**KF50 ultraviolet viewport**

**Who needs it and why**
- Laboratories and equipment builders want to look, shine light or take spectra through a KF50 port of a vacuum chamber.
- Ordinary glass viewports block the short ultraviolet. These users need a sealed window that passes it.

**What it must do**
- Pass at least 80% of the light from 220 nm through the visible, over a clear view at least 32 mm across.
- Hold 1 bar of outside air against vacuum. Pressure never comes from the chamber side.
- Work down to 1e-8 mbar, with a helium leak below 1e-9 mbar l/s.
- Survive repeated bakes at 200 °C, off the port, and cold down to -100 °C, changing by 3 °C a minute at most.
- Lie on a flat bench either way up without the window or its mount touching.

**What it must fit (ISO 2861, KF50)**
- Flange 75 mm across, rim 3 mm thick, back rising inward at 15° for the clamp.
- Recess for the centring ring, 52.2 mm across and 2.5 mm deep; flat sealing face outside it.
- Anything standing above the clamped back stays within 57 mm diameter.
- Total height above the sealing face at most 20 mm, since lamps and fibre heads sit close.
- The user supplies the centring ring, O-ring and clamp.

**Business**
- 400 a year, in small lots.
- Factory cost at most €150, with any special tooling paid off in two years.

**Who makes it**
- Our own small vacuum-components shop.
- It has no thin-film coating plant.
- Its lathe has no tool for grooving an end face.

---

**What the brief comes down to**

The air load is small: on a 43 mm disc, 1452 mm² × 0.1 MPa = 145 N. Heat is the hard part. Ultraviolet-clear glass grows about 0.5 ppm/K and a stainless flange 17 ppm/K. A bake from 20 to 200 °C pulls them apart, and -100 °C pushes them together. The joint between them must stay helium-tight.

**Decisions**

1. **Glass that passes 220 nm.** Borosilicate cuts off near 300 nm, and natural fused quartz absorbs near 240 nm by an amount that varies with its impurities. Sapphire passes the light but costs several times as much in this size, which the €150 aim can't bear. I choose quartz glass of the synthetic, UV-grade kind. Its two bare faces reflect 7 to 9% together, so about 91% gets through at worst and no coating is needed.

2. **A permanent metal seal.** A second O-ring round the glass would be cheap and replaceable, but common fluorocarbon rings last only to about 150 °C, and the bake is at 200. A tube of graded glasses from quartz to metal needs some tens of millimetres, and we have 20 in all. That leaves solder. Lead-silver melts near 305 °C, well above the bake, and is soft enough to give.

3. **A thin sleeve between glass and flange.** Soldered straight into a stainless seat, the disc would be outgrown by 16.5 ppm/K × 43 mm × 180 K = 0.13 mm in every bake. A sleeve of the nickel alloy Kovar, at about 5 ppm/K, outgrows it by only 0.03 mm. Across 0.6 mm of solder a side, that is a stretch of about 3% against 11%. The worst case is the full swing of 300 K with the disc off centre: 4.5 ppm/K × 21.5 mm × 300 K ÷ 0.4 mm = about 7%. Kovar also shrinks slightly more than the glass after soldering, so the disc is squeezed, not pulled, as it cools.

4. **Disc 43 mm across, 3.2 mm thick.** Taken as simply supported at its full radius, its greatest tension is 1.19 × 0.1 MPa × 21.5² ÷ 3.2² = 5.4 MPa. I allow 12 MPa for polished quartz under lasting load. A 2 mm disc would reach 13.8 MPa.

5. **Sleeve shape: neck, flare, ledge and cup.** The wall is 0.4 mm.
   - The neck has the full 36 mm bore. Above it the wall flares out to a flat ledge, so the disc rests outside the clear view. Even with all 145 N on the neck, 145 ÷ (π × 36.4 × 0.4) = 3.2 MPa. The flare, taken as a plain strip, bends at (145 N ÷ 114 mm) × 3.1 mm × 6 ÷ 0.4² = about 150 MPa at most, against a yield of about 270.
   - The disc lands on about 0.7 mm of flat ledge. A 1 mm radius rounds the ledge's inner edge under the glass.
   - A 0.6 mm, 45° cone in the cup's corner centres the disc to within 0.2 mm, so above the cone the solder is never thinner than 0.4 mm a side.
   - The cup's rim is level with the top of the disc, so a soldering fixture can stand on it.

6. **A weld lip that gives.** Between 20 and 200 °C the flange outgrows the sleeve's foot by 12 ppm/K × 18.2 mm × 180 K = 0.039 mm in radius. Welded to a solid flange, the foot would take all of it: 138 GPa × 0.00216 = 298 MPa of hoop stress, above the hot yield of Kovar before any bending is added. So a groove on the air side, 37.2 to 45 mm across and 2 mm deep, frees a lip 0.6 mm thick. It stands on a web of 0.8 mm over the recess, and lip, web and neck bend together. As a plain cantilever the web carries (145 N ÷ 114 mm) × 4.3 mm × 6 ÷ 0.8² = 51 MPa, plus under 10 MPa from the air on the web itself.

7. **A seam that centres itself.** Lip and foot meet on a cone at 30° to the flat, from 36 to 36.8 mm, over the sleeve's whole wall. The cone lines up the sleeve, and air pressure presses the seam shut. Melted right through, it leaves no crevice to trap gas. It is reached through the bore and lies about 6 mm along the wall from the solder.

8. **A collar as guard.** The stainless collar, 50.8 mm outside and 46.8 mm inside, stands 3.5 mm above disc and sleeve. It clears the cup by 0.9 mm all round, so a knock on it doesn't reach the seal. The gap opens to the air, so it holds no gas against the vacuum. The heights add up: foot at 5.07, sleeve 7.43, guard 3.5, total 16 mm.

**Making it at 400 a year**

- **Flange, stainless steel 304:** turned from bar, collar side first. The lathe can't groove an end face, so the relief groove is milled; it is 3.9 mm wide with 0.8 mm floor radii to suit a small cutter. The sealing side is turned last, so no jaw marks it, and with circular lay.
- **Sleeve, Kovar:** turned from heavy tube, bored while the wall is still thick, then thinned from the cup toward the chuck. Drawing dies at perhaps €15,000 would add €19 to each of two years' 800 units. It is nickel-plated with the foot masked for welding, and silvered in the cup. Each tube lot needs a cold test, since some Kovar changes structure and growth when chilled.
- **Window, quartz glass:** cut from plate, ground, edged, lapped and polished, with 0.2 mm chamfers against chipping. Solder won't wet glass. A sputtered metal film is the usual answer, but we can't make one, so a silver paste with glass frit is fired onto the edge.
- **Solder ring, bought:** a ring of 1.5 mm Pb97.5Ag2.5 wire, 43.6 mm mean diameter. It holds 242 mm³ for a joint of about 227 mm³.

**Putting it together**

1. Clean all pieces. Lay the disc in the sleeve.
2. Put a graphite weight on the disc and a graphite ring on the cup's rim. They form a funnel for the solder wire.
3. Melt it in a vacuum furnace without flux, at 320 °C at most, because hotter solder eats into the silver. Cool slowly.
4. Lower this cell into the collar, foot first, onto the lip's cone.
5. Hold the cell there, turn the unit over and laser-weld the foot from the vacuum side in one seam, without filler and with argon behind it.
6. Clean, dry and test with helium.

**Check against the brief**

| Target | Verdict |
|---|---|
| 80% from 220 nm | Met by calculation: about 91% |
| Clear view 32 mm | Met: 36 mm bore, with 2 mm a side to spare for the weld bead |
| 1 bar from outside | Met: disc 5.4 MPa of 12 allowed, neck 3.2 MPa, flare at most about 150 MPa of 270, web about 60 MPa of the 145 that 304 bears hot |
| 1e-8 mbar, leak below 1e-9 mbar l/s | To be tested on every unit (leak) and on the first lot (pressure) |
| -100 to 200 °C, 3 °C a minute | Not shown: the lip may yield and the solder strains by up to 7%. The fatigue of both must be worked out before release, then tested by cycling |
| Rests either way up | Met: disc and sleeve lie 3.5 mm below the collar's top, and the foot 5.07 mm above the sealing face |
| KF50 faces | Met: 75, 3, 15°, 52.2 and 2.5 as given; collar 50.8 mm of 57 |
| Height 20 mm | Met: 16 mm |
| €150 | Not costed: bought material, shop hours and scrap must be added up before release. Quartz instead of sapphire, a turned sleeve without dies and silver fired in-house serve it |

**Weak spots still open**

- The lip's tip may reach the hot yield of 304, about 145 MPa, in a full bake. I expect a slight set and perhaps a little yielding on each full swing. The strain in lip, web and neck must first be worked out together, and the lip resized if it is too high. Cycling must show that it lasts.
- The solder may tire under its 7%. The brief must still say how many bakes are wanted; if the solder's life falls short, the gap round the disc must be widened.
- The silver band has no barrier layer against the solder. The first lot needs a peel test, a cut section and a helium test after baking.
- Debris can fall into the open gap round the sleeve. The user's instructions must have it blown out before a bake.
- Wet chemicals attack the solder, so the instructions must forbid them, and a leaking unit is replaced whole.

design.py (build123d, millimetres) builds the pieces and their assembly, and ends with product, the parts list, where each made piece names the folder of its shop programs. Its other words: joins: how the copies of a body hold; order: each copy with the way it comes from, and how far; part_of: the larger machine; in_place: wound, tied or threaded where it sits; carries: the load of its use; yearly: how many are made in a year; spec: the ratings, loads, sizes and flows of such a product.

FILE: design.py
"""KF50 viewport: a quartz disc soldered into a thin flared sleeve that is welded onto a lip of the flange."""
from math import radians, tan

from build123d import *


# Mating faces to ISO 2861, KF50
FLANGE_D = 75
RIM_T = 3
CLAMP_ANGLE = 15
RECESS_D, RECESS_DEPTH = 52.2, 2.5  # takes the KF50 centring ring

# Flange and its guard collar
HEIGHT = 16
COLLAR_D, COLLAR_BORE = 50.8, 46.8
APERTURE = 36
ROOT_R = 0.5
EDGE_BREAK = 0.2
CORNER_R = 0.2  # inside corners of the bores
MOUTH_R = 0.4  # lower edge of the aperture

# Weld lip: a relief groove frees it, so that lip and sleeve share their unequal growth in a bake
LIP_T = 0.6
LIP_H = 2  # puts the seam up in the aperture instead of at its lower edge
GROOVE_D, GROOVE_R = 45, 0.8
WEB_T = 0.8  # between groove and recess
SCARF_ANGLE = 30  # lip and sleeve meet over the whole wall on a cone, which centres them

# Window
DISC_D, DISC_T = 43, 3.2
DISC_CHAMFER = 0.2
DISC_SUNK = 3.5  # under the collar's top, flush with the sleeve's rim

# Sleeve: neck, flare, seat and cup
CUP_D = 45
WALL = 0.4
FLARE_D, FLARE_ANGLE = 40.5, 35
SEAT_R = 1  # rounds the seat's edge under the disc
PILOT = 0.6  # cone in the cup's corner that centres the disc
BACK_R = 1.2  # blends behind the flare

# Solder: one ring of wire, which fills the gap round the disc when it melts
WIRE_D = 1.5
MENISCUS = 0.1  # hollow of the solder's surface

ROOT_Z = RIM_T + (FLANGE_D - COLLAR_D) / 2 * tan(radians(CLAMP_ANGLE))
FLOOR_Z = RECESS_DEPTH + WEB_T
LIP_Z = FLOOR_Z + LIP_H
SCARF_H = WALL * tan(radians(SCARF_ANGLE))
FOOT_Z = LIP_Z - SCARF_H
DISC_Z = HEIGHT - DISC_SUNK - DISC_T
LIP_D = APERTURE + 2 * LIP_T
NECK_D = APERTURE + 2 * WALL
CUP_BORE = CUP_D - 2 * WALL
SEAT_D = CUP_BORE - 2 * PILOT
PREFORM_D = (DISC_D + CUP_BORE) / 2

# Heights over the sleeve's foot
SEAT_H = DISC_Z - FOOT_Z
SLEEVE_H = SEAT_H + DISC_T
NECK_H = SEAT_H - (FLARE_D - APERTURE) / 2 * tan(radians(FLARE_ANGLE))
BACK_H = SEAT_H - WALL  # the outside follows seat and flare at one wall
BACK_D = FLARE_D + 2 * WALL * tan(radians(FLARE_ANGLE / 2))
BACK_NECK_H = BACK_H - (BACK_D - NECK_D) / 2 * tan(radians(FLARE_ANGLE))

STANDING = (Align.CENTER, Align.CENTER, Align.MIN)


def circles(builder, *places):
    """The round edges at each (diameter, height)."""
    return [edge for edge in builder.edges().filter_by(GeomType.CIRCLE) for d, z in places
            if abs(2 * edge.radius - d) < 0.001 and abs(edge.arc_center.Z - z) < 0.001]


def make_flange():
    with BuildPart() as flange:
        with BuildSketch(Plane.XZ):
            Polygon((0, 0), (FLANGE_D / 2, 0), (FLANGE_D / 2, RIM_T), (COLLAR_D / 2, ROOT_Z),
                    (COLLAR_D / 2, HEIGHT), (0, HEIGHT), align=None)
        revolve(axis=Axis.Z)
        Cylinder(RECESS_D / 2, RECESS_DEPTH, align=STANDING, mode=Mode.SUBTRACT)
        with Locations((0, 0, HEIGHT)):
            Hole(COLLAR_BORE / 2, HEIGHT - LIP_Z)
        with Locations((0, 0, LIP_Z)):
            CounterSinkHole(APERTURE / 2, NECK_D / 2, counter_sink_angle=180 - 2 * SCARF_ANGLE)
        with BuildSketch(Plane.XY.offset(FLOOR_Z)):
            Circle(GROOVE_D / 2)
            Circle(LIP_D / 2, mode=Mode.SUBTRACT)
        extrude(amount=LIP_H, mode=Mode.SUBTRACT)
        fillet(circles(flange, (LIP_D, FLOOR_Z), (GROOVE_D, FLOOR_Z)), GROOVE_R)
        fillet(circles(flange, (APERTURE, RECESS_DEPTH)), MOUTH_R)
        fillet(circles(flange, (COLLAR_D, ROOT_Z)), ROOT_R)
        fillet(circles(flange, (RECESS_D, RECESS_DEPTH), (COLLAR_BORE, LIP_Z)), CORNER_R)
        fillet(circles(flange, (FLANGE_D, RIM_T), (COLLAR_D, HEIGHT), (COLLAR_BORE, HEIGHT)), EDGE_BREAK)
        chamfer(circles(flange, (FLANGE_D, 0), (RECESS_D, 0)), EDGE_BREAK)
    return flange.part


def make_sleeve():
    with BuildPart() as sleeve:
        with BuildSketch(Plane.XZ):
            Polygon((APERTURE / 2, 0), (NECK_D / 2, SCARF_H), (NECK_D / 2, BACK_NECK_H), (BACK_D / 2, BACK_H),
                    (CUP_D / 2, BACK_H), (CUP_D / 2, SLEEVE_H), (CUP_BORE / 2, SLEEVE_H), (CUP_BORE / 2, SEAT_H),
                    (FLARE_D / 2, SEAT_H), (APERTURE / 2, NECK_H), align=None)
        revolve(axis=Axis.Z)
        fillet(circles(sleeve, (NECK_D, BACK_NECK_H), (BACK_D, BACK_H)), BACK_R)
        fillet(circles(sleeve, (FLARE_D, SEAT_H)), SEAT_R)
        chamfer(circles(sleeve, (CUP_BORE, SEAT_H)), PILOT)
        fillet(circles(sleeve, (CUP_D, BACK_H)), PILOT + WALL)
    return sleeve.part


def make_window():
    with BuildPart() as window:
        Cylinder(DISC_D / 2, DISC_T, align=STANDING)
        chamfer(window.edges().filter_by(GeomType.CIRCLE), DISC_CHAMFER)
    return window.part


def make_solder_ring():
    """The preform as it freezes between the disc's silvered edge and the cup."""
    with BuildPart() as ring:
        with BuildSketch(Plane.XZ):
            with BuildLine():
                sides = Polyline((DISC_D / 2, DISC_T - DISC_CHAMFER), (DISC_D / 2, DISC_CHAMFER),
                                 (DISC_D / 2 - DISC_CHAMFER, 0), (SEAT_D / 2, 0), (CUP_BORE / 2, PILOT),
                                 (CUP_BORE / 2, DISC_T))
                SagittaArc(sides @ 1, sides @ 0, MENISCUS)
            make_face()
        revolve(axis=Axis.Z)
    return ring.part


if __name__ == "__main__":
    assembly = Compound(children=[
        Location((0, 0, 0)) * make_flange(),  # Flange-1
        Location((0, 0, FOOT_Z)) * make_sleeve(),  # Sleeve-1
        Location((0, 0, DISC_Z)) * make_window(),  # Window-1
        Location((0, 0, DISC_Z)) * make_solder_ring(),  # Solder ring-1
    ])

product = {
    "name": "KF50 synthetic quartz viewport",
    "yearly": 400,
    "part_of": "vacuum chamber",  # held there by a KF50 centring ring and clamp, which are sold apart
    "pieces": {
        "Flange": {"folder": "flange", "material": "stainless steel 304", "finish": "stainless steel"},
        "Sleeve": {"folder": "sleeve", "material": "nickel alloy Kovar", "finish": "nickel"},
        "Window": {"folder": "window", "material": "quartz glass", "finish": "clear"},
        # Bought as a ring of wire, but drawn as it is after melting
        "Solder ring": {"bought": f"solder preform Pb97.5Ag2.5, ring of {WIRE_D} wire, mean diameter {PREFORM_D}",
                        "material": "lead-silver solder", "finish": "dark grey metal", "grams": 2.5},
    },
    "joins": [
        # Silver to silver in a vacuum furnace, without flux; 320 C at most, or the melt eats into the disc's band
        ["Solder ring-1", "Window-1", "solder"],
        ["Solder ring-1", "Sleeve-1", "solder"],
        # One pulsed laser seam from the vacuum side, along the scarf and right through the wall, with argon behind it
        ["Sleeve-1", "Flange-1", "weld"],
    ],
    "order": [
        # The cell is soldered first: a graphite weight on the disc and a graphite ring on the cup's rim
        # form a funnel, in which the wire melts and runs into the gap
        {"group": "cell", "steps": [
            {"put": ["Sleeve-1"]},
            {"put": ["Window-1"], "from": [0, 0, 1], "travel": HEIGHT},
            {"put": ["Solder ring-1"], "in_place": "poured"},
        ]},
        {"put": ["Flange-1"]},
        {"put": ["@cell"], "from": [0, 0, 1], "travel": HEIGHT},  # welded clean; the helium test comes last
    ],
    "carries": [{"on": ["Window-1"], "newtons": 145}],  # one bar of air on the disc
    "spec": {
        "size": [FLANGE_D, FLANGE_D, HEIGHT],
        "grams": 140,  # worked out from the sizes
        "mates": [["Flange-1", "KF50 flange", [0, 0, 0], [0, 0, -1]]],
        "vacuum": ["Flange-1", "Sleeve-1", "Window-1", "Solder ring-1"],
        "mbar": 1e-8,  # the limit of the port's elastomer seal
        "bar": 1,  # air on the collar side; not rated for pressure in the chamber
        "bake_c": 200,  # the viewport alone; the port's O-ring bears 150 for long
        "range_c": [-100, 200],  # at 3 C a minute at most
    },
}
